I spent Saturday with a hobby shop that runs indoor robot combat evenings for schools and beginners. They want a kit for a small radio-controlled flipper robot in the 150 g class, about 200 a year, ordered in batches.

What they need:

- 150 g ready to fight, battery included. The scales allow nothing over.
- It must get under opponents as narrow as 60 mm, wherever they meet a front 130 mm wide, and tip one of 150 g that is caught in the middle. The lifter should swing through at least 80 degrees.
- At least 0.6 m/s on a flat, dusty board floor, and a three-minute bout with everything working hard.
- These robots get thrown. It should carry on after a fall from 300 mm.
- Ready to run, with the lifter down, it goes into the club's boxes: 270 x 140 x 30 mm inside.
- House rules: power off from outside by hand, a power light that can be seen, and a stop when the radio signal is lost.
- Drivers already own 2.4 GHz ExpressLRS transmitters that mix the steering, and USB balance chargers for two-cell lithium packs, which take a three-pole JST XH plug. They want to charge without opening the robot.
- Buyers are twelve and up. They build it with one small screwdriver and no soldering iron, and a damaged front must be changed in the 15 minutes between bouts.

The shop wants to sell the kit at about €130, so everything in the bag has to cost us no more than €65.

On our side: we are a small 3D-printing shop with an electronics bench. We print rigid plastics only, and there is €500 for tooling on this job, all told.

The designer's answer:

**What 150 g and a 30 mm box leave**

The bought pieces come first, because I can't thin them. Two drives with tyres, a servo, a two-cell pack, radio, connectors and screws weigh 67 g. A board and wires add 3 g, which leaves 80 g for everything printed.

The lifting case is a 150 g opponent, 1.5 N, at the very edge of the scoop. The driving case is both robots on my wheels, 2.9 N. The harsh case is the fall: 0.148 kg x 9.81 x 0.3 m = 0.44 J, on whatever lands first.

**A long bar on two wheels**

A compact body would put servo, pack and board in file. That is 23 + 20 + 28 = 71 mm before any walls. With prongs reaching 76 mm ahead of the body it is too long for the box's 140 mm. Side by side, the same things need a body only 41 mm deep and 199 mm long, with a wheel at each end. With wheel guards the robot is 240 mm wide and 119 mm deep.

Four wheels would steer more evenly, but even two idle ones add about 9 g of tyre and hub. The robot therefore stands on two wheels and slides on its front prongs. It leans 2.7 degrees forward, which puts the tips on the floor. The belly clears the floor by 2.8 mm at the axle and 1.4 mm at its front edge.

**Four tips on the floor**

The outer prongs end 105 mm ahead of the axle and cover a front of about 150 mm. A 60 mm opponent could pass between them, so two inner prongs stand 50 mm apart. They end earlier and droop 0.9 mm to reach the floor as well. All four tips are 0.6 mm thick.

The scoop's teeth end 70 mm ahead of the axle. The load always lies at least 34 mm inside the outer tips, and the robot can't tip forward over them.

Prongs, front wall and wheel guard form one fork a side, separate from the chassis, because a bent prong should not scrap the whole body. Six screws for the forks would weigh 1.3 g and take time between bouts. Each fork is instead pressed down into three dovetails, with small ribs that crush and take up the play. The lid's front edge lies over the tenons, and a tongue on it hooks into the fork.

**Lifting a full-weight opponent**

At the teeth, 64 mm from the pivot, the opponent asks 1.5 N x 0.064 m = 0.096 N m. A third drive gearmotor stalls at 0.106 N m, so it would work close to stall, and it can't hold a position. A 13 g metal-geared servo gives 0.28 N m at 7.4 V, three times the need.

It lies on its side, 12.2 mm high, with its output straight on the flipper's axis. A linkage would add pieces and play. The flipper's other side carries an 8 mm trunnion between chassis and lid, so the servo's output isn't the only bearing.

If the servo stalls, the teeth push with 0.28 / 0.064 = 4.4 N, and the prong tips together take 4.4 x 70 / 105 = 2.9 N.

There is no overload clutch, to save mass. A hard blow on the raised scoop can strip the servo's gears, and a thrown robot should carry on. That stays open: before release the arm needs a link that slips before the gears strip, or the shop must agree to a spare servo, which I have yet to ask.

**Wheels that slip before the wiring suffers**

Each wheel has a 12 mm gearmotor, 50:1, 625 rpm at 6 V. On a 24 mm tyre that is 0.79 m/s.

Unlimited, two jammed motors would draw 3.9 A at 7.4 V, and with the servo's 1.2 A far more than the battery connector's 3 A. The driver therefore chops each motor at 0.74 A. The total is then 2 x 0.74 + 1.2 + 0.1 = 2.8 A, or 2.9 A on a full pack, behind a 3 A slow fuse. Each wheel keeps 0.045 N m. With a friction coefficient of 1 and both robots' weight on the tyres, a wheel can pass on only 1.5 N x 12 mm = 0.018 N m, so the limit costs no push.

The wheel's middle overhangs the gearbox face by 9.9 mm on plain bushes. That suits driving; a landing on one wheel has to be tried. Foam tape under each drive holds it in its cradle and presses it against the lid.

**Sintered nylon, because €500 buys no moulds**

Chassis, lid, two forks and flipper are five large shapes, and the tooling money would not pay for a mould for one of them. Printing needs none.

In solid PETG filament the nylon pieces would weigh about 20 g more and break the class limit. Sintered nylon 12 is lighter and nearly as strong across its layers as along them. It asks for walls of 0.8 mm or more and pockets that let the powder out, so all hollows are open.

Forks and flipper are printed flat, with their layers along the prongs and teeth. Chassis and lid stand on end, since only the bed's height takes their length. The hubs are nylon as well. Two small blocks that hold the switch and the charging plug take no blows, and are ABS filament prints.

**Stock electronics and short wires**

A radio and motor driver of our own would need firmware and proving that €65 can't carry. A stock ExpressLRS receiver and a stock dual bridge stand one over the other on a simple 28 x 29 mm two-layer board. The board adds sockets, the current limit, a power light under a hole in the lid, and a watch that puts the motor driver to sleep below 6 V.

Servo, receiver and driver all accept the pack's voltage, so there is no regulator. Plus runs through fuse and slide switch to the board; minus runs directly. Wires cross the middle in a channel behind the flipper's arm, and none crosses a moving joint. The balance plug stands under its own window in the lid.

**Building and mending**

We solder the board and the loom. The driver's two sense links must be cut first, or there is no current limit. We also press the hubs on, with the last gear backed.

The buyer presses in the forks, then lowers in the board, switch, fuse, pack, charging plug and drives. The servo is powered to rest before the flipper goes on, and both are lowered in together. Then come the motor, servo and battery plugs. The lid is hooked in at 20 degrees, swung down and held by nine screws. All screws take one T6 driver.

To change a fork, take off the lid and pull the fork upward. The new one brings fresh crush ribs.

**Against the brief**

- Mass 150 g: open until the springy forks, and any slipping link for the arm, are chosen; with nylon ones it is 148 g by calculation. Two grams is little, so every batch is weighed.
- 60 mm opponents over a 130 mm front: met with nylon forks, still to be shown with springy ones, which may sag. The widest gap is 50 mm and the front about 150 mm. The lowered teeth stay about 0.5 mm off the floor, so the inner prongs must lift first.
- Tipping 150 g: met with nylon forks, still to be shown with springy ones. The servo needs 0.096 of its 0.28 N m at stall. That is just over the servo's steady 0.093 N m, so it can lift an opponent by the very edge but should not hold it there.
- Swing 80 degrees: met, 95.
- 0.6 m/s: to be tested; 0.79 m/s unloaded at 6 V.
- Three minutes: met on rated capacity, 0.26 Ah / 2.8 A = 5.6 minutes. The heat in motors and servo is to be tested.
- Fall from 300 mm: missed for a landing square on one prong. An outer prong yields near 18 N and stores only about a tenth of a joule, so it bends. A springy plastic would recover, but we can't print one. The forks must therefore be bought from a printer who can; which grade still carries the lifting load, and its mass and price, has to be worked out. No kit goes out until a robot dropped 300 mm onto one prong still drives, gets under an opponent and tips it. Other landings are to be tested.
- Box: met, 240 x 119 x 26 mm with the lifter down.
- Switch, light and charging from outside: drawn, but not shown to work. The switch's lever ends 0.3 mm below the lid's top in a 10 x 7.5 mm window; if fingers can't move it, it must be taller. The light, under a 5 x 7.6 mm hole, has to be looked at in a lit hall. The balance plug also ends just below the lid's top, so a charger whose socket sits in its case can't reach it. The kit needs an extension lead for that, which isn't in the model yet.
- Stop on lost signal: to be tested on each robot after binding.
- One screwdriver, no soldering: met, all twelve screws are T6, and board and loom come soldered.
- Front changed in 15 minutes: to be tested.
- €65: not costed. Stock modules, printing without moulds and the plain board serve it, but every piece has to be priced before release, the springy forks too.
- 200 a year: not shown; the printing time for a batch has to be worked out.

One more weakness: below 6 V only the drives sleep. Receiver and servo stay on, and a robot left switched on can ruin its pack. Charging a ruined pack can start a fire, so before any kit is released the board must disconnect everything below 6 V, the power light too, and keep it off until the slide switch is worked. The model has neither change yet: it still shows the nylon forks and a board that only puts the drives to sleep.

design.py (build123d, millimetres) builds the pieces and their assembly, and ends with product, the parts list, where each made piece names the folder of its shop programs. Its other words: bodies: what moves as one, the first standing still; joins: how the copies of a body hold; joints: a tree, each at 0 in the pose drawn; holds_by: the pair that keeps a setting, or hand, or load; rolls: how it runs on the floor; cables: drawn only; order: each copy with the way it comes from, and how far; show: about six seconds of the product at work; along: threaded on before the wire is fixed; carries: the load of its use; yearly: how many are made in a year; spec: the ratings, loads, sizes and flows of such a product; turn: leaves its place by turning; drives: what moves each axis; tools: tool points with their payload. Part 1 of 2:

FILE: design.py
"""A two-wheeled flipper robot of the 150 g combat class.

Body frame: x across, y to the rear from the axle, z up from the forks' underside.
"""
import math
from functools import cache

from build123d import *


WIDTH = 240
FIT = 0.2  # play of one printed piece in another, a side
LEAD_IN = 0.3
THINNEST = 0.8  # of a sintered wall
LOW = (Align.CENTER, Align.CENTER, Align.MIN)
HIGH = (Align.CENTER, Align.CENTER, Align.MAX)

# Levels of the body
BELLY = -2.2  # chassis underside
FLOOR = -1.2
DECK = 9.4  # top of chassis and guards, underside of the lid
CEILING = 12  # roof of the lid's pockets
LID_TOP = 13.2
AXLE_Z, TYRE_D = 7, 24
WALL, RIB_T = 1.4, 1.2  # outer and inner walls

# Plan of chassis and lid, right half
FRONT = -28.5
REAR = 10
END_X = 95
REAR_CROWN = [(0, 12.6), (4, 12.1), (9, 10.7), (17, 9.4), (25, 11.6)]
REAR_PEAKS = [25, 40, 55.5]
PEAK_Y, VALLEY_Y = 11.6, 9.5
REAR_FLAT = (62, 82)
REAR_EAR = [(87, 10.5), (90.5, 12), (92.7, 12.9), (END_X, 10.6)]
END_WAIST = [(END_X, -9.5), (95.9, -13), (98.4, -16.3)]
FRONT_EAR = [(99.3, -18.8), (98.2, -21.9), (93.3, -26), (85.5, FRONT)]
LID_SCREWS = [(0, 9.5)] + [(s * x, y) for s in (-1, 1) for x, y in ((66.5, 6.8), (92.6, 10.2), (66.5, -25.1), (96.6, -19.3))]
NOTCH_W, NOTCH_END = 12, 0.2
SWITCH_WINDOW = (10, 7.5, 2)  # length, width, corner
CHARGE_WINDOW = (14, 9, 1.5)
WINDOW_Y = -9.2
SWITCH_X, CHARGE_X = -78.7, 76.8
LAMP_AT, LAMP_HOLE, LAMP_THROAT = (-56, -15), (5, 7.6), (3.6, 5.4)
LID_RAIL = 2.4  # the lid's front rim
TONGUE_X, TONGUE_L, TONGUE_T = (27, 60), 1.2, 0.6  # hooks the lid's front edge into each fork
LID_SWING = 20  # the lid is hooked in at this angle, and swung down
SWING_ROOM = 0.4  # in front of what stands up into the lid

# Fork: wall
FORK_IN = 25  # inner end of wall and inner prong
FORK_BACK = FRONT - FIT
WALL_FOOT, WALL_WAIST = -41.4, (-36.6, 11.6)
WAIST_R = 11
LIP_Y, LIP_Z, LIP_T = -40.5, 20.4, 2
WALL_SHOULDER, WALL_HOLLOW = -31, (-35.4, 15.6)
RAMP_X, RAMP_R = 96.3, 14.5  # where the wall sweeps down to the guard
SLIT_X, SLIT_PITCH, SLITS = 43.6, 3, 9
SLIT_W, SLIT_END, SLIT_CORNER, RIB_R = 0.8, -36, 0.2, 0.8
WALL_POCKETS_END, WALL_WEB = 85.5, 3  # pockets from below, with a web behind each tenon
HORN_SLIT_X, HORN_SLIT_W, HORN_SLIT_Z = 30.4, 1, 5.4

# Fork: wheel guard
GUARD_TIP = [(113.2, 14.4), (117.2, 11.6)]
GUARD_PEAKS = [(WIDTH / 2, 7.2), (119.7, -3.3), (117.5, -15.7), (112.1, -22.6), (105.9, -28.3), (97.5, -33.5), (87.8, -41)]
SCALLOP_DEPTHS, PEAK_R = [2.2, 1.9, 1.3, 1.3, 1.8, 1.5], 0.6
GUARD_INSIDE = [(112.4, -5), (109.3, -15.1), (100, -18.6)]
GUARD_POCKETS = [(89.7, -32.6, 5.4), (95.6, -29.2, 4.4), (103.1, -23.2, 6.4), (109.1, -19.8, 4.2), (113.8, -14.1, 3.2), (115.7, -3.2, 3.6), (116.2, 7.6, 3.4)]  # from below: x, y, diameter

# Fork: prongs, each between two sections: y, inner and outer side, top, height
EDGE_T, SIDE_T = 0.6, 0.4  # thickness left at the tips and along the sides
PRONG_TIP = -104.8
OUTER_PRONG = [(-35, 69.6, 82.7, 74.6, 7), (PRONG_TIP, 67.7, 76.8, 71.7, 3.4)]
RIDGE_R = 1
OUTER_APEX, OUTER_CORNER = (72.2, -92.8, 3.6), [(76.8, -101.4), (73, PRONG_TIP)]
# The body leans forward about the axle until the outer prongs' tips lie on the floor; the inner prongs droop to meet it too
PITCH = math.degrees(math.asin(TYRE_D / 2 / math.hypot(PRONG_TIP, AXLE_Z)) - math.atan(AXLE_Z / -PRONG_TIP))
INNER_TIP, DROOP_Y = -85.4, -48
INNER_SOLE = (PRONG_TIP - INNER_TIP) * math.tan(math.radians(PITCH))
INNER_PRONG = [(-35, FORK_IN, 41.9, 35.8, 5), (DROOP_Y, FORK_IN, 41.9, 36.1, 4.5)]
INNER_END = (41.2, 37, 3.1)  # outer side, top and height at the tip
INNER_RAMP = (-66, 3.8)
INNER_CORNER = [(41.2, -77.3, -0.1), (37.8, INNER_TIP, INNER_SOLE + EDGE_T), (38.4, -75.5, 1.9)]
INNER_POCKET, INNER_POCKET_AT, INNER_POCKET_Z = (8, 22), (31.5, -53), 2.2  # from below
SPLIT_X, SPLIT_W, SPLIT_END = 31.4, 0.9, -71.3
ROOT_R, TIP_R = 4, 1.2

# Dovetails
DOVETAILS = [32, 54, 77]
DOVE_NECK, DOVE_LAND, DOVE_DEPTH, DOVE_FLANK = 6, 0.4, 4, 60
DOVE_TOP = DECK - FIT
DOVE_BEARING = 13  # length of the land round each tenon, which bears on the chassis
DOVE_RIB, DOVE_BITE = 0.6, 0.1  # a crush rib on each flank draws that land tight: radius, interference

# Flipper, about its pivot
PIVOT_Y, PIVOT_Z = -5.5, 5.9
LIFT = 8.7
LIFT_RANGE = (-1, 94)
ARM_W, ARM_R, ARM_TOP = 10.5, 5, 3
SOLE = -6
SCOOP_W, SCOOP_T, SCOOP_REACH = 44, 4, 64.2
SCOOP_BACK = -25.3
SCOOP_CURVE = [(-38, SOLE + SCOOP_T), (-32, -0.6), (-28.7, 3), (-27.6, 7), (-28.7, 11.3)]
SCOOP_LIP = [(-30.6, 12.9), (-31.3, 16.8), (-30, 16.9), (-26.4, 12.4), (SCOOP_BACK, 7)]
LIP_R = 0.5
SOLE_POCKETS, SOLE_POCKET, SOLE_Y = 5, (6.8, 19), -37.5  # under the scoop's floor
TRUNNION_D, TRUNNION_X = 8, 8  # the arm's second bearing, opposite the servo
TOOTH_RAMP = 5.4
TIP_W, TAPER_AT, TAPER_LEAN = 38.6, -53, 6
COMB = [0, 3, 7, 11, 15]
COMB_W, COMB_END, TOOTH_R = 0.8, -50.5, 0.8

# Wheel: toy-system tyre 24 x 14 on a printed hub
TYRE_W, TYRE_X = 14, 96.5
TREADS, TREAD_DEPTH, TREAD_GAP, TREAD_BAND = 18, 0.6, 1.9, 1
RIM_D, RIM_W = 18, 1.2
SEAT_D, TYRE_STRETCH = 16.4, 0.09
KNURLS, KNURL_R = 20, 0.4  # ribs on the seat
HUB_PROUD = 0.8
HUB_WALL, HUB_BOSS, HUB_SPOKES = 1, 6.5, 5
HUB_PLAY = 0.1  # bore over the shaft
CRUSH, CRUSH_R, CRUSH_L = 0.15, 0.4, 4  # bite, radius and length of the bore's ribs

# Micro gearmotor, 12 mm size, with its 3 mm D-shaft
MOTOR_X = 93.6  # the gearbox's face
MOTOR_W, MOTOR_H, GEARBOX_L, CAN_L, MOTOR_L = 12, 10, 9, 15, 26
SHAFT_D, SHAFT_FLAT, SHAFT_L = 3, 2.5, 9.27
BUSH_D, BUSH_H, PLATE_T = 3.9, 0.6, 0.8
FACE_HOLES, TAG_PITCH, END_CAP = 9, 7, 2
MOTOR_FIT = 0.15  # a side; the can is made up to 0.2 over size
MOTOR_STALL, STALL_AMPS, IDLE_AMPS = 0.106, 1.6, 0.1  # N m and A, at 6 V
LIMIT_AMPS = 0.74  # where its driver chops

# Foam tape under each drive holds it in the chassis and presses it against the lid
TAPE, TAPE_GAP = (10, 6, 1.5), 1  # free size, and height as squeezed
SINK = 0.3  # how far a drive gives before it lands on its ledges

# Micro servo, 13 g size, with a 21-tooth spline
SERVO_X = -17.25  # underside of the ears
SERVO_L, SERVO_W, SERVO_AXIS = 22.8, 12.2, 6.1
SERVO_UP, SERVO_DOWN = 6.8, 15.9
EARS_L, EARS_T, EARS_PITCH = 32.3, 2.5, 27.8
COLLAR_D, COLLAR_TOP, GEAR_COVER_D = 11.6, 10.8, 5.6
SPLINE_D, SPLINE_TEETH, SPLINE_TOP = 4.8, 21, 13.8
SERVO_LEAD = 4  # from the case's bottom
HORN_TOP, HORN_T, HORN_HUB, HORN_ROOT, HORN_END, HORN_REACH = 15, 1.5, 7, 5.4, 4.4, 15
HORN_HOLES = [9, 14]
ARM_WEB = 3  # under the washer

# Screws: M2, button head, T6
SCREW_D, SCREW_L, HEAD_D, HEAD_H = 2, 8, 3.8, 1.4
CLEAR_D, PILOT_D, PILOT_DEPTH, BOSS_D = 2.4, 1.7, 6, 5
WASHER_D, WASHER_T = 5, 0.3  # ISO 7089 M2

# Bays
BAY_FRONT = FRONT + DOVE_DEPTH + FIT + RIB_T  # behind the dovetails
BAY_WALL_Z, BLOCK_WALL_Z = 7, 4
SEAT_WALL_X = TRUNNION_X + 1  # outer face of the wall that carries the trunnion
BATTERY, BATTERY_PLAY = (44, 20, 10.7), 0.6
BATTERY_X = SEAT_WALL_X + BATTERY_PLAY + BATTERY[0] / 2
BATTERY_Y = BAY_FRONT + BATTERY_PLAY + BATTERY[1] / 2
BATTERY_Z, BATTERY_ROOF = -1, 11.5  # floor and lid are thicker here; 1.8 is left for the cells to swell
BATTERY_PAD = (30, 12, 2.5)  # free size
BATTERY_WAY = 8  # for its leads
BOARD, BOARD_R = (28, 29, 0.8), 1
BOARD_AT = (-49, -8.2, 0)
LEDGE, BOARD_STUDS, BOARD_POST = 2, [(-4, 7), (5, 8.5), (3.5, -3), (-6, -11.5)], (-4.9, -13)
POST = (2.4, 4.2)  # across tip and root
LAMP_TUBE_Z = 9
BLOCK_L, BLOCK_X = 17.6, 78.4
BLOCK_FRONT, BLOCK_REAR = -15.2, -MOTOR_W / 2 - MOTOR_FIT
CHARGE_TOP = 8  # leaves the plug free for the charger's socket
WIRE_WAY_Z = 3.6

# Slide switch, 12.7 x 6.6, and its lever; on toward the robot's middle
SWITCH = (12.7, 6.6, 6.4)
SWITCH_Y, SWITCH_TOP = BLOCK_REAR - 0.05 - SWITCH[1] / 2, DECK - FIT
LUG_PITCH, LUG_L = 4.7, 3
LEVER, LEVER_H, THROW = 3, 3.7, 3.2

# JST XH plugs (balance lead, supply) and side-entry socket
XH_PITCH, XH_ENDS, XH_T, XH_H = 2.5, 3.2, 4.1, 7.75  # the body is XH_ENDS longer than its row of pins
XH_FLANGE, XH_RIB = (1.6, 1.4), (0.8, 0.7)  # how far the flange stands out, and its height; the two latch ribs
XH_SOCKET, XH_MOUTH, XH_AXIS, XH_PROUD = (7.4, 7, 6.1), 9.2, 2.8, 2.8
XH_Y, XH_Z = -9.6, 5.2
XH_WAY = 1.6  # between the ribs that the plug stands on

# JST PH plugs and top-entry sockets (motors, servo)
PH_PITCH, PH_ENDS, PH_T, PH_H, PH_OFFSET = 2, 3.9, 4.5, 6, 0.55
PH_WALL, PH_PLUG_H, PH_MATED = 0.6, 6.85, 8

# JST RCY battery connector, and the fuse behind it
RCY_PLUG, RCY_SOCKET, RCY_ENTRY, RCY_PITCH = (13, 5.2, 2.6), (17, 6.8, 4), 6, 2.5
RCY_X = 29  # the socket's wire end
FUSE_D, FUSE_L, FUSE_X = 3.4, 7.1, 19
CLIP_X, CLIP_L, CLIP_T, CLIP_GAP = 13.5, 8, 0.8, 0.5  # the leaf beside the fuse: root, length, thickness, room under it
CLIP_BARB, BARB_L, BARB_RAMP = 0.3, 1.5, 0.9  # at the leaf's end: overlap, length, height of the lead-in

# On the board, in its frame: the middle of each row of pins, its turn, its poles, pitch and holes
HEADER_PITCH, HEADER_H, PIN_STUB = 2.54, 2.5, 0.8
DRIVER_AT, DRIVER_ROWS = (3.5, -3), 4 * HEADER_PITCH
ROWS = {
    "supply": ((-9, -3.1), 180, 2, XH_PITCH, 1),
    "left motor": ((-10, -12), 180, 2, PH_PITCH, 0.75),
    "right motor": ((1, 10.6), 180, 2, PH_PITCH, 0.75),
    "servo": ((9, 10.6), 180, 3, PH_PITCH, 0.75),
    "driver in": ((DRIVER_AT[0] + DRIVER_ROWS / 2, DRIVER_AT[1]), 90, 8, HEADER_PITCH, 1),
    "driver out": ((DRIVER_AT[0] - DRIVER_ROWS / 2, DRIVER_AT[1]), 90, 8, HEADER_PITCH, 1),
    "receiver": ((12.2, -3), 90, 7, HEADER_PITCH, 1),
}
DRIVER, DRIVER_CHIP = (20.3, 12.7, 1.2), (5, 4.4, 1.2)
RECEIVER, RECEIVER_LIFT, RECEIVER_CHIPS = (22, 13, 1), 5.5, (11, 8, 1.5)  # it stands over the driver
RECEIVER_Y = 5.2  # its middle from its pins


def span(x0, x1, y0, y1, z0, z1):
    """A block between these faces."""
    return Solid.make_box(abs(x1 - x0), abs(y1 - y0), abs(z1 - z0), Plane((min(x0, x1), min(y0, y1), min(z0, z1))))


def facet(a, b, c):
    """The plane through three points, facing up."""
    normal = (Vector(b) - Vector(a)).cross(Vector(c) - Vector(a))
    return Plane(a, z_dir=normal if normal.Z > 0 else -normal)


@cache
def body_plan():
    """Outline of chassis and lid: scalloped rear, waisted ends, an ear for each corner screw."""
    with BuildSketch() as plan:
        with BuildLine():
            Spline(*REAR_CROWN, tangents=[(1, 0), (1, 0.55)])
            for a, b in zip(REAR_PEAKS, REAR_PEAKS[1:]):
                ThreePointArc((a, PEAK_Y), ((a + b) / 2, VALLEY_Y), (b, PEAK_Y))
            TangentArc((REAR_FLAT[0], REAR), (REAR_PEAKS[-1], PEAK_Y), tangent=(-1, 0))
            Line((REAR_FLAT[0], REAR), (REAR_FLAT[1], REAR))
            Spline((REAR_FLAT[1], REAR), *REAR_EAR, tangents=[(1, 0), (0, -1)])
            Line(REAR_EAR[-1], END_WAIST[0])
            Spline(*END_WAIST, FRONT_EAR[0], tangents=[(0, -1), (0, -1)])
            Spline(*FRONT_EAR, tangents=[(0, -1), (-1, -0.12)])
            Polyline(FRONT_EAR[-1], (0, FRONT), REAR_CROWN[0])
        make_face()
        mirror(about=Plane.YZ)
    return plan.sketch


def dovetails(play):
    """The three tenons of the right fork, or with play their slots."""
    flare = 1 / math.tan(math.radians(DOVE_FLANK))
    neck, depth = DOVE_NECK / 2 + play, DOVE_DEPTH + play
    half = [(neck, -1), (neck, DOVE_LAND), (neck + (depth - DOVE_LAND) * flare, depth)]
    with BuildSketch() as tails:
        with Locations(*[(x, FRONT) for x in DOVETAILS]):
            Polygon(*half, *[(-x, y) for x, y in reversed(half)], align=None)
        fillet(tails.vertices().group_by(Axis.Y)[-1], 0.5)
    return tails.sketch


def crush_ribs():
    """Axes of the ribs, one in the middle of each flank of each tenon."""
    flank = math.radians(DOVE_FLANK)
    rise = (DOVE_DEPTH - DOVE_LAND) / 2
    slot = Vector(DOVE_NECK / 2 + FIT + rise / math.tan(flank), DOVE_LAND + rise)
    rib = slot + Vector(math.sin(flank), -math.cos(flank)) * (DOVE_BITE - DOVE_RIB)
    return [(x + s * rib.X, FRONT + rib.Y) for x in DOVETAILS for s in (-1, 1)]


def tongue(play=0):
    """The lid's right tongue, or with play its groove; the bevel on top hooks under the fork."""
    tip, sole = FRONT - TONGUE_L, DECK + FIT
    with BuildPart() as bar:
        with BuildSketch(Plane.YZ.offset(TONGUE_X[0] - 2 * play)):
            Polygon((FRONT, sole - 2 * play), (FRONT, sole + TONGUE_T + TONGUE_L), (tip - play, sole + TONGUE_T - play), (tip - play, sole - 2 * play), align=None)
        extrude(amount=TONGUE_X[1] - TONGUE_X[0] + 4 * play)
    return bar.part


def tip_plan(inner, side, nose):
    """Plan that blunts a prong's tip: from its inner corner to the nose, and back past the side."""
    past = Vector(nose[:2]) + (Vector(side[:2]) - Vector(nose[:2])) * 4
    with BuildSketch() as plan:
        Polygon((inner, nose[1]), nose[:2], (past.X, past.Y), (past.X, FRONT), (inner - 8, FRONT), align=None)
        fillet(plan.vertices().group_by(Axis.Y)[0], TIP_R)
    return plan.sketch


def outer_prong():
    side, nose = [(*p, EDGE_T) for p in OUTER_CORNER]
    with BuildPart() as tine:
        for y, x0, x1, ridge, high in OUTER_PRONG:
            with BuildSketch(Plane.XZ.offset(-y)) as section:
                Polygon((x0, 0), (x1, 0), (ridge, high), align=None)
                fillet(section.vertices().sort_by(Axis.Y)[-1], RIDGE_R)
        loft(ruled=True)
        split(bisect_by=facet(OUTER_APEX, nose, (0, PRONG_TIP, EDGE_T)), keep=Keep.BOTTOM)  # ramp
        split(bisect_by=facet(OUTER_APEX, side, nose), keep=Keep.BOTTOM)  # facet on the outer corner
        extrude(tip_plan(OUTER_PRONG[1][1] + 0.6, side, nose), DECK, mode=Mode.INTERSECT)
    return tine.part


def inner_root():
    with BuildPart() as root:
        for y, x0, x1, shoulder, high in INNER_PRONG:
            with BuildSketch(Plane.XZ.offset(-y)):
                Polygon((x0, 0), (x1, 0), (shoulder, high), (x0, high), align=None)
        loft(ruled=True)
    return root.part


def inner_prong(root):
    """From the end face of its root down to the floor."""
    side, nose, _ = INNER_CORNER
    outside, shoulder, high = INNER_END
    with BuildPart() as tine:
        with BuildSketch(Plane.XZ.offset(-INNER_TIP), mode=Mode.PRIVATE) as end:
            Polygon((FORK_IN, INNER_SOLE), (outside, INNER_SOLE), (outside, INNER_SOLE + SIDE_T), (shoulder, high), (FORK_IN, high), align=None)
        loft([root, end.sketch.face()], ruled=True)
        split(bisect_by=facet((0, *INNER_RAMP), (1, *INNER_RAMP), nose), keep=Keep.BOTTOM)  # ramp
        split(bisect_by=facet(*INNER_CORNER), keep=Keep.BOTTOM)  # facet on the outer corner
        extrude(tip_plan(FORK_IN + 0.3, side, nose), DECK, both=True, mode=Mode.INTERSECT)
        with BuildSketch():  # split tip
            with Locations((SPLIT_X, INNER_TIP)):
                SlotOverall(2 * (SPLIT_END - INNER_TIP), SPLIT_W, rotation=90)
        extrude(amount=DECK, both=True, mode=Mode.SUBTRACT)
    return tine.part


def wall_face(past=0):
    """The wall's hollow front, from foot to lip, as (y, z); past: run on beyond both."""
    foot, waist, lip = Vector(WALL_FOOT, 0), Vector(WALL_WAIST), Vector(LIP_Y, LIP_Z)
    with BuildLine() as line:
        FilletPolyline(foot + (foot - waist).normalized() * past, waist, lip + (lip - waist).normalized() * past, radius=WAIST_R)
    return line.line


def slit(width, bottom):
    """Cutter for one slit in the wall at x = 0, which rounds the edges beside it."""
    path = Plane.YZ * Wire(wall_face(4).edges())
    mouth, throat = (width / 2 + RIB_R, 0.1), (width / 2, 0.1 - RIB_R)
    with BuildPart() as cutter:
        with BuildSketch(Plane(path @ 0, x_dir=(-1, 0, 0), z_dir=path % 0)):
            with BuildLine():
                RadiusArc(mouth, throat, -RIB_R)
                Polyline(mouth, (mouth[0], ROOT_R), (0, ROOT_R), (0, -WAIST_R), (width / 2, -WAIST_R), throat)
            make_face()
            mirror(about=Plane.YZ)
        sweep(path=path)
        with BuildSketch(Plane.XY.offset(bottom)) as reach:  # its end has chamfered corners
            add(patch(-SLIT_PITCH, SLIT_PITCH, PRONG_TIP, SLIT_END))
            chamfer(reach.vertices().group_by(Axis.Y)[-1], SLIT_PITCH - width / 2 + SLIT_CORNER)
        extrude(amount=2 * LIP_Z, mode=Mode.INTERSECT)
    return cutter.part


@cache
def make_right_fork():
    with BuildPart() as fork:
        with BuildSketch(Plane.YZ.offset(FORK_IN)):  # front wall with its lip
            with BuildLine():
                add(wall_face())
                Line((LIP_Y, LIP_Z), (LIP_Y + LIP_T, LIP_Z))
                ThreePointArc((LIP_Y + LIP_T, LIP_Z), WALL_HOLLOW, (WALL_SHOULDER, LID_TOP))
                Polyline((WALL_SHOULDER, LID_TOP), (FORK_BACK, LID_TOP), (FORK_BACK, 0), (WALL_FOOT, 0))
            make_face()
        extrude(amount=WIDTH / 2 - FORK_IN)
        add([outer_prong(), inner_root()])
        roots = [e for e in fork.edges(Select.NEW) if e.center().Z > 0.01 and e.center().X > FORK_IN + 1 and e.center().Y < WALL_WAIST[0]]
        fillet(roots, ROOT_R)
        split(bisect_by=Plane.XY.offset(SIDE_T))  # upright land round the foot
        extrude(fork.faces().sort_by(Axis.Z)[0], SIDE_T)
        add(span(FRONT_EAR[-1][0], WIDTH / 2, FORK_BACK, GUARD_TIP[0][1], 0, DECK))  # wheel guard
        with BuildSketch(Plane.XZ):  # the wall sweeps down to the guard
            with Locations((RAMP_X, DECK + RAMP_R)):
                Circle(RAMP_R)
                Rectangle(WIDTH, 2 * RAMP_R, align=(Align.MIN, Align.CENTER))
        extrude(amount=-PRONG_TIP, mode=Mode.SUBTRACT)
        with BuildSketch() as plan:  # scallops outside, wheel opening inside
            with BuildLine():
                ThreePointArc(*GUARD_TIP, GUARD_PEAKS[0])
                for a, b, depth in zip(GUARD_PEAKS, GUARD_PEAKS[1:], SCALLOP_DEPTHS):
                    SagittaArc(a, b, -depth)
                Polyline(GUARD_PEAKS[-1], (OUTER_PRONG[0][2], 2 * PRONG_TIP), (0, 2 * PRONG_TIP), (0, GUARD_INSIDE[-1][1]), GUARD_INSIDE[-1])
                ThreePointArc(*GUARD_INSIDE)
                Line(GUARD_INSIDE[0], GUARD_TIP[0])
            make_face()
            fillet([v for v in plan.vertices() if any(math.dist((v.X, v.Y), p) < 0.01 for p in GUARD_PEAKS[1:-1])], PEAK_R)
            fillet(plan.vertices().group_by(Axis.Y)[-1], PEAK_R)
            add(offset(body_plan(), FIT, mode=Mode.PRIVATE), mode=Mode.SUBTRACT)
        extrude(amount=LIP_Z, mode=Mode.INTERSECT)
        with Locations(*[(SLIT_X + k * SLIT_PITCH, 0) for k in range(SLITS)]):
            add(slit(SLIT_W, -1), mode=Mode.SUBTRACT)
        with Locations((HORN_SLIT_X, 0)):
            add(slit(HORN_SLIT_W, HORN_SLIT_Z), mode=Mode.SUBTRACT)
        add(inner_prong(fork.faces().filter_by(Plane.XZ).filter_by_position(Axis.Y, DROOP_Y - FIT, DROOP_Y + FIT)[0]))
        with BuildSketch(Plane.XY.offset(INNER_POCKET_Z)):  # pocket under the inner prong
            with Locations(INNER_POCKET_AT):
                SlotOverall(INNER_POCKET[1], INNER_POCKET[0], rotation=90)
        extrude(amount=-DECK, mode=Mode.SUBTRACT)
        with BuildSketch():  # tenons, each on its land
            add(dovetails(0))
            add([patch(x - DOVE_BEARING / 2, x + DOVE_BEARING / 2, FORK_BACK, FRONT) for x in DOVETAILS])
        extrude(amount=DOVE_TOP)
        with Locations(*crush_ribs()):  # their lower ends lead in
            Cone(DOVE_RIB / 3, DOVE_RIB, 2 * DOVE_RIB, align=LOW)
            with Locations((0, 0, DOVE_TOP)):
                Cylinder(DOVE_RIB, DOVE_TOP - 2 * DOVE_RIB, align=HIGH)
        add(tongue(FIT), mode=Mode.SUBTRACT)
        back, front, roof = FORK_BACK - RIB_T, SLIT_END + RIB_T, LID_TOP - RIB_T
        ends = [FORK_IN + RIB_T, *[x + s * WALL_WEB / 2 for x in DOVETAILS for s in (-1, 1)], WALL_POCKETS_END]
        for x0, x1 in zip(ends[::2], ends[1::2]):  # pockets in the wall, drawn in behind the groove
            with BuildSketch(Plane.YZ.offset(x0)):
                Polygon((back, 0), (back, DOVE_TOP - 2 * RIB_T), (back - TONGUE_L, DOVE_TOP - RIB_T), (back - TONGUE_L, roof), (front, roof), (front, 0), align=None)
            extrude(amount=x1 - x0, mode=Mode.SUBTRACT)
        for x, y, across in GUARD_POCKETS:
            with Locations((x, y)):
                Cylinder(across / 2, DECK - WALL, align=LOW, mode=Mode.SUBTRACT)
    return fork.part


def make_left_fork():
    with BuildPart() as fork:
        add(mirror(make_right_fork(), Plane.YZ, mode=Mode.PRIVATE))
    return fork.part


SERVO_FRONT, SERVO_REAR = PIVOT_Y + SERVO_AXIS - SERVO_L, PIVOT_Y + SERVO_AXIS
SERVO_MIDDLE, SERVO_BOTTOM = (SERVO_FRONT + SERVO_REAR) / 2, PIVOT_Z - SERVO_W / 2
SERVO_END = SERVO_X - SERVO_DOWN - FIT
LEAD_X = SERVO_X - SERVO_DOWN + SERVO_LEAD
CHANNEL_FRONT = SERVO_REAR + FIT + RIB_T
GEARBOX_END, CAN_END, MOTOR_BOTTOM = MOTOR_X - GEARBOX_L, MOTOR_X - GEARBOX_L - CAN_L, AXLE_Z - MOTOR_H / 2
MOTOR_TAPE_X = (CAN_END + END_CAP + GEARBOX_END - MOTOR_FIT - RIB_T) / 2
SERVO_TAPE_X = (SERVO_END + SERVO_X + SERVO_UP) / 2
BATTERY_END, BATTERY_REAR = BATTERY_X + BATTERY[0] / 2, BATTERY_Y + BATTERY[1] / 2
RCY_Y, RCY_Z = BATTERY_REAR + BATTERY_PLAY + RIB_T + FIT + RCY_SOCKET[1] / 2, FLOOR + RCY_SOCKET[2] / 2
RCY_END = RCY_X + RCY_SOCKET[0] + RCY_PLUG[0] - RCY_ENTRY
PLUS_Y, MINUS_Y = RCY_Y - RCY_PITCH / 2, RCY_Y + RCY_PITCH / 2
BOARD_TOP = BOARD_AT[2] + BOARD[2]
BOARD_CORNERS = [(sx * (BOARD[0] - LEDGE) / 2, sy * (BOARD[1] - LEDGE) / 2) for sx in (-1, 1) for sy in (-1, 1)]


def row(name):
    """The place of a row of pins on top of the board, in the body's frame."""
    (x, y), turn, *_ = ROWS[name]
    return Pos(BOARD_AT[0] + x, BOARD_AT[1] + y, BOARD_TOP) * Rot(0, 0, turn)


def pins(name):
    """Its pins from the first on, in the board's frame."""
    middle, turn, poles, pitch, _ = ROWS[name]
    return [Vector(middle) + Vector((k - (poles - 1) / 2) * pitch, 0).rotate(Axis.Z, turn) for k in range(poles)]


def patch(x0, x1, y0, y1):
    """A rectangle between these sides."""
    return Face(Wire.make_polygon([(min(x0, x1), min(y0, y1)), (max(x0, x1), min(y0, y1)), (max(x0, x1), max(y0, y1)), (min(x0, x1), max(y0, y1))]))


@cache
def bays():
    """Plan of the room inside the walls that chassis and lid share."""
    with BuildSketch() as rooms:
        add(offset(body_plan(), -WALL, mode=Mode.PRIVATE))
        with Locations(*LID_SCREWS):
            Circle(BOSS_D / 2, mode=Mode.SUBTRACT)
        walls = [patch(-NOTCH_W / 2 - RIB_T, SEAT_WALL_X, FRONT, CHANNEL_FRONT), patch(SERVO_END - RIB_T, 0, SERVO_FRONT, CHANNEL_FRONT)]  # round the arm and the servo
        for s in (-1, 1):  # round each gearbox and on to the corner's boss, and across each motor's end cap
            walls += [patch(s * (GEARBOX_END - MOTOR_FIT - RIB_T), s * END_X, BLOCK_REAR - RIB_T - SWING_ROOM, -BLOCK_REAR + RIB_T), patch(s * (END_X - BOSS_D), s * END_X, 0, REAR),
                      patch(s * CAN_END, s * (CAN_END + END_CAP), BLOCK_REAR, REAR)]
        add(walls, mode=Mode.SUBTRACT)
    return rooms.sketch


def servo_room(ahead=0):
    """The servo's pocket, with a slot for each ear and a way out for its lead; ahead: more room in front."""
    bottom = SERVO_BOTTOM - SINK
    with BuildPart() as room:
        add(span(SERVO_END, -NOTCH_W / 2, SERVO_FRONT - FIT - ahead, SERVO_REAR + FIT, bottom, CEILING))
        add(span(SERVO_X - FIT, SERVO_X + EARS_T + FIT, SERVO_MIDDLE - EARS_L / 2 - FIT - ahead, SERVO_MIDDLE + EARS_L / 2 + FIT, bottom, CEILING))
        add(span(LEAD_X - SERVO_LEAD / 2, LEAD_X + SERVO_LEAD / 2, SERVO_REAR, CHANNEL_FRONT, WIRE_WAY_Z, CEILING))
    return room.part


def motor_rooms(ahead=0):
    """Both motors' cradles: round at the can and square at the gearbox, whose corners stop on the step; ahead: more room in front."""
    bottom = MOTOR_BOTTOM - SINK
    with BuildPart() as room:
        with BuildSketch(Plane.YZ.offset(CAN_END)):
            with Locations((0, AXLE_Z - SINK / 2)):
                SlotCenterToCenter(SINK, MOTOR_W + 2 * MOTOR_FIT, rotation=90)
                Rectangle(2 * MOTOR_W, MOTOR_H + SINK, mode=Mode.INTERSECT)
            add(patch(BLOCK_REAR, -BLOCK_REAR, AXLE_Z, DECK))
        extrude(amount=CAN_L)
        add(span(GEARBOX_END - MOTOR_FIT, MOTOR_X + MOTOR_FIT, BLOCK_REAR - ahead, -BLOCK_REAR, bottom, CEILING))
    return [room.part, room.part.mirror(Plane.YZ)]


def trunnion_seat():
    """Open upward in the chassis, and closed by the lid."""
    with BuildPart() as seat:
        with BuildSketch(Plane.YZ):
            with Locations((PIVOT_Y, PIVOT_Z)):
                Circle(TRUNNION_D / 2 + FIT)
                Rectangle(TRUNNION_D + 2 * FIT, DECK - PIVOT_Z, align=(Align.CENTER, Align.MIN))
        extrude(amount=TRUNNION_X + FIT)
    return seat.part


def make_chassis():
    slots = dovetails(FIT)
    slots += slots.mirror(Plane.YZ)
    bay = (SEAT_WALL_X, BATTERY_END + BATTERY_PLAY, BAY_FRONT, BATTERY_REAR + BATTERY_PLAY)
    block_end = BLOCK_X + BLOCK_L / 2 + FIT
    with BuildPart() as tub:
        extrude(Plane.XY.offset(BELLY) * body_plan(), DECK - BELLY, dir=(0, 0, 1))
        chamfer(tub.edges().group_by(Axis.Z)[0], 0.4)
        chamfer(tub.edges().group_by(Axis.Z)[-1], LEAD_IN)
        with BuildSketch(Plane.XY.offset(FLOOR)):
            add(bays())
            add(offset(slots, RIB_T, mode=Mode.PRIVATE), mode=Mode.SUBTRACT)  # a housing round each dovetail slot
            add(patch(SERVO_END - RIB_T, 0, SERVO_FRONT - FIT - RIB_T, SERVO_FRONT), mode=Mode.SUBTRACT)  # the servo's front wall
            add(patch(SERVO_END - RIB_T, -DOVETAILS[0] + DOVE_NECK, BAY_FRONT - RIB_T, SERVO_FRONT), mode=Mode.SUBTRACT)
            add(patch(SERVO_X - FIT - RIB_T, SERVO_X + EARS_T + FIT + RIB_T, FRONT, SERVO_FRONT), mode=Mode.SUBTRACT)  # and round its front ear
            add(patch(-NOTCH_W / 2, NOTCH_W / 2, FRONT - 1, SERVO_REAR + FIT))  # slot for the arm
            add(patch(SERVO_END, -NOTCH_W / 2, SERVO_FRONT + LEDGE, SERVO_REAR - LEDGE))  # between the servo's two ledges
            for s in (-1, 1):
                add(patch(s * (GEARBOX_END + LEDGE), s * (MOTOR_X - LEDGE), BLOCK_REAR, -BLOCK_REAR))  # between the gearbox's two ledges
                add(patch(s * CAN_END, s * block_end, BLOCK_FRONT - FIT, BLOCK_REAR))  # room for a block
        extrude(amount=DECK - FLOOR, mode=Mode.SUBTRACT)
        add([servo_room(), *motor_rooms(), trunnion_seat()], mode=Mode.SUBTRACT)
        brim = AXLE_Z - SINK - math.sqrt(BLOCK_REAR ** 2 - (BLOCK_REAR + THINNEST) ** 2)
        with BuildSketch(Plane.YZ.offset(CAN_END), Plane.YZ.offset(-GEARBOX_END)):  # each cradle ends before it runs to a feather edge, with a lead-in for the block
            Polygon((BLOCK_REAR, brim - LEAD_IN), (BLOCK_REAR + LEAD_IN, brim), (0, brim), (0, DECK), (BLOCK_REAR, DECK), align=None)
        extrude(amount=CAN_L, mode=Mode.SUBTRACT)
        with BuildSketch(Plane.YZ.offset(-END_X), Plane.YZ.offset(END_X)):  # slots for the motors' bushes in the end walls
            with Locations((0, AXLE_Z - SINK + DECK / 2)):
                SlotCenterToCenter(DECK, BUSH_D + 2 * FIT, rotation=90)
        extrude(amount=END_X - MOTOR_X, both=True, mode=Mode.SUBTRACT)
        extrude(slots, DECK, dir=(0, 0, 1), mode=Mode.SUBTRACT)
        with BuildSketch(Plane.XY.offset(DECK - LEAD_IN)):  # lead-in of the slots and of the servo's pocket
            add(slots)
            add(patch(SERVO_END, -NOTCH_W / 2, SERVO_FRONT - FIT, SERVO_REAR + FIT))
        extrude(amount=LEAD_IN, taper=-45, mode=Mode.SUBTRACT)
        add(span(SERVO_X - FIT / 2, SERVO_X + EARS_T + FIT / 2, FRONT, SERVO_MIDDLE - EARS_L / 2 - FIT, DECK - LEAD_IN, CEILING - FIT))  # guard before the servo's ear
        with BuildSketch(Plane.XY.offset(FLOOR)):  # low walls round the blocks
            for s in (-1, 1):
                add(patch(s * (CAN_END - FIT - RIB_T), s * (block_end + RIB_T), BLOCK_FRONT - FIT - RIB_T, BLOCK_FRONT + LEDGE))
                add(patch(s * block_end, s * (block_end + RIB_T), BLOCK_FRONT, BLOCK_REAR))
                add(patch(s * (CAN_END - FIT), s * block_end, BLOCK_FRONT - FIT, BLOCK_REAR), mode=Mode.SUBTRACT)
        extrude(amount=BLOCK_WALL_Z - FLOOR)
        for s in (-1, 1):  # tables for the motors' tape
            add(span(s * (CAN_END + END_CAP), s * (GEARBOX_END - RIB_T), -TAPE[1] / 2 - FIT, TAPE[1] / 2 + FIT, FLOOR, MOTOR_BOTTOM - TAPE_GAP))
        with Locations((*BOARD_AT[:2], FLOOR)):  # four pillars, rebated for the board's corners, and studs under its sockets
            with Locations(*[(x + math.copysign(RIB_T / 2, x), y + math.copysign(RIB_T / 2, y)) for x, y in BOARD_CORNERS]):
                Box(LEDGE + RIB_T, LEDGE + RIB_T, BOARD_TOP + BOARD[2] - FLOOR, align=LOW)
            with Locations(*BOARD_STUDS):
                Cylinder(LEDGE / 2, BOARD_AT[2] - FLOOR, align=LOW)
        with Locations(BOARD_AT):
            Box(BOARD[0] + 2 * FIT, BOARD[1] + 2 * FIT, DECK, align=LOW, mode=Mode.SUBTRACT)
        with BuildSketch(Plane.XY.offset(FLOOR)):  # the battery's own wall, with a way for its leads
            add(patch(bay[0], bay[1] + RIB_T, bay[2] - RIB_T, bay[3] + RIB_T))
            add([patch(*bay), patch(bay[1], bay[1] + RIB_T, BATTERY_Y - BATTERY_WAY / 2, BATTERY_Y + BATTERY_WAY / 2)], mode=Mode.SUBTRACT)
        extrude(amount=BAY_WALL_Z - FLOOR)
        add(span(*bay, FLOOR, BATTERY_Z))
        side = RCY_Y + RCY_SOCKET[1] / 2 + FIT  # seat for the battery connector
        add(span(RCY_X, RCY_X + RCY_SOCKET[0], side, REAR - WALL / 2, FLOOR, FLOOR + RCY_SOCKET[2]))
        for x in (RCY_X - FIT - RIB_T, RCY_END + FIT):
            add(span(x, x + RIB_T, bay[3], side, FLOOR, FLOOR + RIB_T))
        front, back, bed, top = PLUS_Y - FUSE_D / 2, PLUS_Y + FUSE_D / 2, RCY_Z - FUSE_D / 2, RCY_Z + FUSE_D / 2 + 2 * FIT
        leaf, barb = back + FIT, back - CLIP_BARB
        with BuildSketch(Plane.YZ.offset(FUSE_X)):  # the fuse's bed, against the battery's wall
            Polygon((bay[3], FLOOR), (barb, FLOOR), (barb, bed), (front, bed), (front, top - BARB_RAMP), (bay[3] + RIB_T, top), (bay[3], top), align=None)
        extrude(amount=FUSE_L / 2, both=True)
        add(span(CLIP_X - WALL, CLIP_X, leaf, leaf + WALL, FLOOR, top))  # its clip: a post, and a leaf that is free of the floor
        add(span(CLIP_X, CLIP_X + CLIP_L, leaf, leaf + CLIP_T, FLOOR + CLIP_GAP, top))
        with BuildSketch(Plane.YZ.offset(CLIP_X + CLIP_L)):  # barb
            Polygon((barb, RCY_Z), (leaf, RCY_Z), (leaf, top), (barb, top - BARB_RAMP), align=None)
            with Locations((PLUS_Y, RCY_Z)):
                Circle(FUSE_D / 2, mode=Mode.SUBTRACT)
        extrude(amount=-BARB_L)
        for s in (-1, 1):  # ribs under the balance plug
            add(span(CHARGE_X - xh_length(3) / 2, CHARGE_X + xh_length(3) / 2, XH_Y + s * XH_WAY / 2, XH_Y + s * XH_T / 2, FLOOR, XH_Z))
        with Locations(*[(x, y, DECK) for x, y in LID_SCREWS]):
            CounterSinkHole(PILOT_D / 2, SCREW_D / 2 + 0.1, PILOT_DEPTH, 90)
    return tub.part


def make_lid():
    chips = row("receiver") * Pos(0, RECEIVER_Y, RECEIVER_LIFT + RECEIVER[2] + RECEIVER_CHIPS[2])
    edge = Vector(BOARD_AT) + Vector(*BOARD_POST, BOARD[2])
    with BuildPart() as lid:
        extrude(Plane.XY.offset(DECK) * body_plan(), LID_TOP - DECK, dir=(0, 0, 1))
        with BuildSketch(Plane.XY.offset(DECK)):  # hollows
            add(bays())
            add(patch(-END_X, END_X, FRONT, FRONT + LID_RAIL), mode=Mode.SUBTRACT)
            for x, (length, width, radius) in ((SWITCH_X, SWITCH_WINDOW), (CHARGE_X, CHARGE_WINDOW)):  # a collar round each window
                with Locations((x, WINDOW_Y)):
                    RectangleRounded(length + 2 * WALL, width + 2 * WALL, radius + WALL, mode=Mode.SUBTRACT)
        extrude(amount=CEILING - DECK, mode=Mode.SUBTRACT)
        add(span(SEAT_WALL_X, BATTERY_END + BATTERY_PLAY, FRONT + LID_RAIL, BATTERY_REAR + BATTERY_PLAY, BATTERY_ROOF, CEILING))  # thicker over the battery
        add(span(CHARGE_X - CHARGE_WINDOW[0] / 2 + CHARGE_WINDOW[2], CHARGE_X + CHARGE_WINDOW[0] / 2 + WALL, WINDOW_Y - CHARGE_WINDOW[1] / 2 - WALL, BLOCK_REAR - SWING_ROOM,
                 CHARGE_TOP + FIT, CEILING))  # pad over the charge block
        add([servo_room(WALL), *motor_rooms(SWING_ROOM), trunnion_seat()], mode=Mode.SUBTRACT)
        for s, (_, width, _) in ((-1, SWITCH_WINDOW), (1, CHARGE_WINDOW)):  # each collar ends over the motor's can before it runs to a feather edge
            top = AXLE_Z + math.sqrt(BLOCK_REAR ** 2 - (WINDOW_Y + width / 2 + THINNEST) ** 2)
            add(span(s * (CAN_END - WALL), s * GEARBOX_END, BLOCK_REAR, 0, DECK, top), mode=Mode.SUBTRACT)
        for x, y, z in (edge, chips.position, (RCY_X + RCY_SOCKET[0] / 2, RCY_Y, FLOOR + RCY_SOCKET[2])):  # posts over board, receiver and battery connector
            with Locations((x, y, CEILING)):
                Cone(POST[0] / 2, POST[1] / 2, CEILING - z - FIT, align=HIGH)
        with BuildSketch(Plane.XY.offset(LAMP_TUBE_Z)):  # light tube
            with Locations(LAMP_AT):
                Ellipse(LAMP_HOLE[0] / 2 + RIB_T, LAMP_HOLE[1] / 2 + RIB_T)
        extrude(amount=CEILING - LAMP_TUBE_Z)
        for z, (length, width) in ((LAMP_TUBE_Z, LAMP_THROAT), (LID_TOP, LAMP_HOLE)):  # it narrows toward the light
            with BuildSketch(Plane.XY.offset(z)):
                with Locations(LAMP_AT):
                    Ellipse(length / 2, width / 2)
        loft(mode=Mode.SUBTRACT)
        with BuildSketch():  # arm notch and the two windows
            with Locations((0, NOTCH_END)):
                Rectangle(NOTCH_W, -2 * FRONT, align=(Align.CENTER, Align.MAX))
            with Locations((SWITCH_X, WINDOW_Y)):
                RectangleRounded(*SWITCH_WINDOW)
            with Locations((CHARGE_X, WINDOW_Y)):
                RectangleRounded(*CHARGE_WINDOW)
        extrude(amount=LID_TOP, mode=Mode.SUBTRACT)
        chamfer(lid.faces().sort_by(Axis.Z)[-1].edges(), 0.3)
        add([tongue(), tongue().mirror(Plane.YZ)])
        with Locations(*[(x, y, LID_TOP) for x, y in LID_SCREWS]):
            Hole(CLEAR_D / 2, LID_TOP - DECK)
    return lid.part


def horn_plan(play=0):
    """The horn's outline, its arm along -x."""
    with BuildSketch() as plan:
        Circle(HORN_HUB / 2 + play)
        Polygon((0, HORN_ROOT / 2 + play), (-HORN_REACH, HORN_END / 2 + play), (-HORN_REACH, -HORN_END / 2 - play), (0, -HORN_ROOT / 2 - play), align=None)
        with Locations((-HORN_REACH, 0)):
            Circle(HORN_END / 2 + play)
    return plan.sketch

def make_flipper():
    """Origin on the pivot; the scoop points to -y and lies level."""
    ramp = (TOOTH_RAMP - SCOOP_REACH, SOLE + SCOOP_T)
    with BuildPart() as flipper:
        with BuildSketch(Plane.YZ) as profile:  # scoop: floor, hollow back, and a lip that juts out
            with BuildLine():
                Polyline(SCOOP_LIP[-1], (SCOOP_BACK, SOLE), (-SCOOP_REACH, SOLE), (-SCOOP_REACH, SOLE + EDGE_T), ramp, SCOOP_CURVE[0])
                Spline(*SCOOP_CURVE, tangents=[(1, 0), (-0.5, 0.9)])
                Polyline(SCOOP_CURVE[-1], *SCOOP_LIP)
            make_face()
            fillet(profile.vertices().sort_by(Axis.Y)[-2:], LIP_R)
        extrude(amount=SCOOP_W / 2, both=True)
        for x, tip in ((-SCOOP_W / 2, -TIP_W / 2), (SCOOP_W / 2, TIP_W / 2)):  # the sides draw in toward the teeth
            cheek = facet((x, TAPER_AT, SOLE), (x, TAPER_AT + TAPER_LEAN, SOLE + SCOOP_T), (tip, -SCOOP_REACH, SOLE))
            add(span(0, 2 * x, -SCOOP_REACH, SCOOP_CURVE[0][0], SOLE, 0).split(cheek, Keep.TOP), mode=Mode.SUBTRACT)
        with BuildSketch(Plane.XY.offset(SOLE)):  # comb
            with Locations(*[(x, -SCOOP_REACH) for x in sorted({s * x for x in COMB for s in (-1, 1)})]):
                SlotOverall(2 * (COMB_END + SCOOP_REACH), COMB_W, rotation=90)
                Rectangle(TOOTH_R * 1.8, TOOTH_R * 1.8, rotation=45)
        extrude(amount=SCOOP_T, mode=Mode.SUBTRACT)
        with BuildSketch(Plane.YZ):  # arm
            Circle(ARM_R)
            heel = ARM_R * math.sqrt(2) + SOLE
            Polygon((0, ARM_R), (SCOOP_BACK - 1, ARM_TOP), (SCOOP_BACK - 1, SOLE), (heel, SOLE), (ARM_R / math.sqrt(2), -ARM_R / math.sqrt(2)), align=None)
        extrude(amount=ARM_W / 2, both=True)
        fillet([e for e in flipper.edges(Select.NEW).filter_by(Axis.Z)], 1.2)
        with BuildSketch(Plane.XY.offset(SOLE)):  # pockets between ribs under the floor
            with Locations((0, SOLE_Y)):
                with GridLocations((SCOOP_W - WALL) / SOLE_POCKETS, 0, SOLE_POCKETS, 1):
                    RectangleRounded(*SOLE_POCKET, RIB_T)
        extrude(amount=SCOOP_T - WALL, mode=Mode.SUBTRACT)
        with BuildSketch(Plane.YZ):  # trunnion
            Circle(TRUNNION_D / 2)
        extrude(amount=TRUNNION_X)
        chamfer(flipper.edges().filter_by(GeomType.CIRCLE).filter_by(lambda e: abs(e.radius - TRUNNION_D / 2) < 0.01).sort_by(Axis.X)[-1], LEAD_IN)
        seat = Plane.YZ.offset(SERVO_X + HORN_TOP)
        extrude(seat * horn_plan(FIT), ARM_W, dir=(-1, 0, 0), mode=Mode.SUBTRACT)  # the horn's pocket
        with Locations(Plane.YZ.offset(TRUNNION_X)):
            CounterBoreHole(CLEAR_D / 2, WASHER_D / 2 + FIT, TRUNNION_X - seat.origin.X - ARM_WEB, TRUNNION_X + ARM_W / 2)
            with Locations(*[(-r, 0) for r in HORN_HOLES]):
                Hole(PILOT_D / 2, TRUNNION_X + ARM_W / 2)
    return flipper.part


def make_hub():
    """Axis z, origin on the inner face."""
    length = HUB_PROUD + TYRE_W
    rim, seat = RIM_D / 2, SEAT_D / 2
    with BuildPart() as hub:
        with BuildSketch(Plane.XZ):
            Polygon((0, 0), (rim, 0), (rim, HUB_PROUD + RIM_W), (seat, HUB_PROUD + RIM_W), (seat, length - RIM_W), (rim, length - RIM_W), (rim, length), (0, length), align=None)
        revolve(axis=Axis.Z)
        chamfer(hub.edges().group_by(Axis.Z)[0] + hub.edges().group_by(Axis.Z)[-1], 0.3)
        with PolarLocations(seat, KNURLS):  # knurl that stretches the tyre and bites into it
            Cylinder(KNURL_R, length, align=LOW)
        with BuildSketch(Plane.XY.offset(HUB_WALL)) as hollows:  # hollow between spokes
            Circle(seat - HUB_WALL)
            Circle(HUB_BOSS / 2, mode=Mode.SUBTRACT)
            with PolarLocations(seat / 2, HUB_SPOKES):
                Rectangle(seat, HUB_WALL, mode=Mode.SUBTRACT)
            fillet(hollows.vertices(), 0.5)
        extrude(amount=length, mode=Mode.SUBTRACT)
        depth = MOTOR_X + SHAFT_L - (TYRE_X - HUB_PROUD)
        extrude(d_section(SHAFT_D + HUB_PLAY), depth, mode=Mode.SUBTRACT)  # for the gearmotor's 3 mm D-shaft, whose end stops on the floor
        Cylinder(SHAFT_D / 4, length, align=LOW, mode=Mode.SUBTRACT)  # way out for the powder, and in for a pin that pushes the shaft out
        with Locations((0, 0, depth)):  # three crush ribs press the shaft against the flat
            with PolarLocations(SHAFT_D / 2 - CRUSH + CRUSH_R, 3, 180, 270):
                Cylinder(CRUSH_R, CRUSH_L, align=HIGH)
                with Locations((0, 0, -CRUSH_L)):
                    Cone(0, CRUSH_R, 1, align=HIGH)
        Cone(SHAFT_D / 2 + 0.4, SHAFT_D / 2 - 0.6, 1, align=LOW, mode=Mode.SUBTRACT)  # lead-in
    return hub.part


def d_section(across=SHAFT_D):
    with BuildSketch() as d:
        Circle(across / 2)
        with Locations((0, SHAFT_FLAT - SHAFT_D / 2)):
            Rectangle(SHAFT_D, SHAFT_D, align=(Align.CENTER, Align.MIN), mode=Mode.SUBTRACT)
    return d.sketch


def block_blank(top):
    """Origin at the middle of the block's length, in the body's y and z."""
    with BuildPart() as block:
        add(span(-BLOCK_L / 2, BLOCK_L / 2, BLOCK_FRONT, BLOCK_REAR, FLOOR, top))
        chamfer(block.edges().group_by(Axis.Z)[0], LEAD_IN)
    return block.part


def make_switch_block():
    x, front = SWITCH_X + BLOCK_X, SWITCH_Y - SWITCH[1] / 2
    with BuildPart() as block:
        add(block_blank(SWITCH_TOP))
        add(span(x - SWITCH[0] / 2 - FIT, x + SWITCH[0] / 2 + FIT, front - FIT, BLOCK_REAR, SWITCH_TOP - SWITCH[2], DECK), mode=Mode.SUBTRACT)
        add(span(x - LUG_PITCH - 1.2, BLOCK_L / 2, SWITCH_Y - 2.2, BLOCK_REAR, FLOOR, SWITCH_TOP - SWITCH[2] - 1.2), mode=Mode.SUBTRACT)  # way for the wires
        add(span(x - LUG_PITCH - 1, x + LUG_PITCH + 1, SWITCH_Y - 2.2, BLOCK_REAR, FLOOR, DECK), mode=Mode.SUBTRACT)  # and the lugs
    return block.part


def xh_length(poles):
    return (poles - 1) * XH_PITCH + XH_ENDS


def make_charge_block():
    """The balance plug, JST XHP-3, comes up through it with its latch ribs to the front, until its flange meets the shoulder."""
    x, body, rear = CHARGE_X - BLOCK_X, xh_length(3) / 2 + FIT, XH_Y + XH_T / 2 + FIT
    front = XH_Y - XH_T / 2 - FIT
    with BuildPart() as block:
        add(block_blank(CHARGE_TOP))
        add(span(x - body - XH_FLANGE[0] / 2, x + body + XH_FLANGE[0] / 2, front - XH_FLANGE[0], rear, FLOOR, XH_Z + XH_FLANGE[1]), mode=Mode.SUBTRACT)
        add(span(x - body, x + body, front - XH_RIB[1], rear, FLOOR, CHARGE_TOP), mode=Mode.SUBTRACT)
        add(span(-BLOCK_L / 2, x, XH_Y - XH_WAY / 2, XH_Y + XH_WAY / 2, FLOOR, WIRE_WAY_Z), mode=Mode.SUBTRACT)  # way for the wires
    return block.part


def make_board():
    with BuildPart() as board:
        with BuildSketch():
            RectangleRounded(*BOARD[:2], BOARD_R)
            for name, (*_, hole) in ROWS.items():
                with Locations(*pins(name)):
                    Circle(hole / 2, mode=Mode.SUBTRACT)
        extrude(amount=BOARD[2])
    return board.part


# Bought parts


def make_tyre():
    """Axis z, from the inner side; its bead is smaller than the hub's seat."""
    row = (TYRE_W - TREAD_BAND) / 2
    with BuildPart() as tyre:
        Cylinder(TYRE_D / 2, TYRE_W, align=LOW)
        chamfer(tyre.edges().filter_by(GeomType.CIRCLE), 0.4)
        Cylinder((SEAT_D - TYRE_STRETCH) / 2, TYRE_W, align=LOW, mode=Mode.SUBTRACT)
        with Locations((0, 0, 0), (0, 0, TYRE_W - RIM_W)):
            Cylinder(RIM_D / 2, RIM_W, align=LOW, mode=Mode.SUBTRACT)
        for z, turn in ((0, 0), (TYRE_W - row, 180 / TREADS)):  # two offset rows of tread blocks
            with BuildSketch(Plane.XY.offset(z)):
                with PolarLocations(TYRE_D / 2, TREADS, turn):
                    Rectangle(2 * TREAD_DEPTH, TREAD_GAP)
            extrude(amount=row, mode=Mode.SUBTRACT)
    return tyre.part


def make_gearbox():
    """Axis z, origin on the face: three brass plates on two posts, and the idler gears."""
    with BuildPart() as box:
        for z in (0, -5.2, PLATE_T - GEARBOX_L):
            with BuildSketch(Plane.XY.offset(z)):
                RectangleRounded(MOTOR_W, MOTOR_H, 0.6)
            extrude(amount=-PLATE_T)
        with Locations((4.3, -3.3), (-4.3, 3.3)):
            Cylinder(1.3, GEARBOX_L, align=HIGH)
        for x, y, z, r in ((-3, -2, -3.6, 2.6), (3, 2, -3.6, 2.6), (-3, -2, -6.6, 2.8)):
            with Locations((x, y, z)):
                Cylinder(r, 1.1, align=HIGH)
            with Locations((x, y, -3.4)):
                Cylinder(0.9, GEARBOX_L - 3.4, align=HIGH)
        Cylinder(BUSH_D / 2, BUSH_H, align=LOW)
        Cylinder(SHAFT_D / 2 + 0.02, 4, mode=Mode.SUBTRACT)
        with Locations((-FACE_HOLES / 2, 0), (FACE_HOLES / 2, 0)):
            Hole(0.8, PLATE_T)
    return box.part


def make_motor():
    end = -GEARBOX_L - CAN_L
    with BuildPart() as motor:
        with BuildSketch(Plane.XY.offset(-GEARBOX_L)):
            Circle(MOTOR_W / 2)
            Rectangle(MOTOR_W + 1, MOTOR_H, mode=Mode.INTERSECT)
        extrude(amount=-CAN_L)
        with Locations((0, 0, end)):
            Cylinder(2.5, 1.2, align=HIGH)  # rear bearing
            with Locations((-TAG_PITCH / 2, 0), (TAG_PITCH / 2, 0)):
                Box(0.3, 1.5, MOTOR_L + end, align=HIGH)  # solder tags
    return motor.part


def make_motor_shaft():
    with BuildPart() as shaft:
        with BuildSketch(Plane.XY.offset(-PLATE_T - 0.1)):  # last gear
            Circle(3.2)
            with PolarLocations(3.3, 34):
                Rectangle(0.6, 0.3)
        extrude(amount=-2)
        Cylinder(SHAFT_D / 2, 2 * (BUSH_H + 0.4))
        extrude(d_section(), SHAFT_L)
        chamfer(shaft.edges().group_by(Axis.Z)[-1], 0.2)
    return shaft.part


def make_servo():
    """Axis z, origin under the ears; the longer end lies at -x."""
    middle = SERVO_AXIS - SERVO_L / 2
    with BuildPart() as case:
        with BuildSketch(Plane.XY.offset(-SERVO_DOWN)):
            with Locations((middle, 0)):
                RectangleRounded(SERVO_L, SERVO_W, 0.6)
        extrude(amount=SERVO_DOWN + SERVO_UP)
        with BuildSketch():  # ears
            with Locations((middle, 0)):
                RectangleRounded(EARS_L, SERVO_W, 1)
                with GridLocations(EARS_PITCH, 0, 2, 1):
                    Circle(1, mode=Mode.SUBTRACT)
        extrude(amount=EARS_T)
        with BuildSketch(Plane.XY.offset(SERVO_UP)):  # gear covers
            Circle(COLLAR_D / 2)
            with Locations((-COLLAR_D / 2 - 0.8, 0)):
                Circle(GEAR_COVER_D / 2)
        extrude(amount=COLLAR_TOP - SERVO_UP)
        with Locations((0, 0, COLLAR_TOP)):
            Hole(SPLINE_D / 2 + 0.03, 4)
        with Locations((SERVO_AXIS, 0, SERVO_LEAD - SERVO_DOWN)):
            Box(2, 3.9, 1.7, mode=Mode.SUBTRACT)  # where the lead comes out
    return case.part


def spline(over=0):
    """Section of the servo's 21-tooth spline."""
    corners = [Vector((SPLINE_D + over) / 2 - 0.25 * (k % 2), 0).rotate(Axis.Z, 180 * k / SPLINE_TEETH) for k in range(2 * SPLINE_TEETH)]
    return Face(Wire.make_polygon(corners))


def make_servo_output():
    with BuildPart() as output:
        with Locations((0, 0, COLLAR_TOP + 0.2)):
            Cylinder(SPLINE_D / 2, 4.1, align=HIGH)
        extrude(Plane.XY.offset(COLLAR_TOP) * spline(), SPLINE_TOP - COLLAR_TOP)
        with Locations((0, 0, SPLINE_TOP)):
            Hole(SCREW_D / 2, 4.5)
    return output.part


def make_horn():
    with BuildPart() as horn:
        extrude(Plane.XY.offset(HORN_TOP) * horn_plan(), -HORN_T)
        with Locations((0, 0, HORN_TOP)):
            Cylinder(HORN_HUB / 2, HORN_TOP - COLLAR_TOP - 0.5, align=HIGH)
            with Locations((0, 0), *[(-r, 0) for r in HORN_HOLES]):
                Hole(SCREW_D / 2 + 0.05, HORN_T)
        extrude(Plane.XY.offset(COLLAR_TOP) * spline(0.02), SPLINE_TOP - COLLAR_TOP, mode=Mode.SUBTRACT)
    return horn.part


def make_screw():
    """M2 button head with a T6 socket; origin under the head."""
    with BuildPart() as screw:
        with BuildSketch(Plane.XZ):
            with BuildLine():
                Polyline((1.1, HEAD_H), (0, HEAD_H), (0, -SCREW_L), (0.7, -SCREW_L), (SCREW_D / 2, 0.5 - SCREW_L), (SCREW_D / 2, 0), (HEAD_D / 2, 0), (HEAD_D / 2, 0.3))
                RadiusArc((HEAD_D / 2, 0.3), (1.1, HEAD_H), -1.8)
            make_face()
        revolve(axis=Axis.Z)
        with BuildSketch(Plane.XY.offset(HEAD_H)):
            Circle(0.88)
            with PolarLocations(0.93, 6):
                Circle(0.3, mode=Mode.SUBTRACT)
        extrude(amount=-0.9, mode=Mode.SUBTRACT)
    return screw.part


def make_washer():
    with BuildPart() as washer:
        Cylinder(WASHER_D / 2, WASHER_T, align=LOW)
        Hole(1.1)
    return washer.part


def make_battery():
    """Two pouch cells in shrink wrap; the leads leave at +x."""
    with BuildPart() as pack:
        Box(*BATTERY, align=LOW)
        fillet(pack.edges(), 1.5)
    return pack.part


def make_foam(size):
    """At its free height."""
    with BuildPart() as foam:
        Box(*size, align=LOW)
    return foam.part


def make_fuse():
    """Axis x, in its sleeve."""
    with BuildPart() as fuse:
        Cylinder(FUSE_D / 2, FUSE_L, rotation=(0, 90, 0))
        chamfer(fuse.edges().filter_by(GeomType.CIRCLE), 0.6)
    return fuse.part


def make_switch():
    """Origin in the middle of its top; the lever slides along x."""
    with BuildPart() as body:
        Box(*SWITCH, align=HIGH)
        Box(LEVER + THROW, LEVER + 0.1, 2, align=HIGH, mode=Mode.SUBTRACT)
        with Locations((0, 0, -SWITCH[2])):
            with GridLocations(LUG_PITCH, 0, 3, 1):
                Box(1.2, 0.5, LUG_L, align=HIGH)
    return body.part


def make_switch_lever():
    with BuildPart() as lever:
        with Locations((0, 0, LEVER_H)):
            Box(LEVER, LEVER, LEVER_H + 1.95, align=HIGH)
            with GridLocations(LEVER / 5, 0, 4, 1):
                Box(0.25, LEVER, 0.3, align=HIGH, mode=Mode.SUBTRACT)  # finger ridges
    return lever.part


def make_xh_plug(poles):
    """JST XHP; origin at the wire end, latch ribs toward -y."""
    length = xh_length(poles)
    with BuildPart() as plug:
        Box(length, XH_T, XH_H, align=LOW)
        with Locations((0, -XH_FLANGE[0] / 2)):
            Box(length + XH_FLANGE[0], XH_T + XH_FLANGE[0], XH_FLANGE[1], align=LOW)
        with Locations((0, -(XH_T + XH_RIB[1]) / 2)):
            with GridLocations((poles - 1) * XH_PITCH, 0, 2, 1):
                Box(*XH_RIB, XH_H - XH_RIB[1], align=LOW)
        with Locations((0, 0, XH_H)):
            with GridLocations(XH_PITCH, 0, poles, 1):
                Box(1, 1, 5, align=HIGH, mode=Mode.SUBTRACT)  # pin ways
    return plug.part
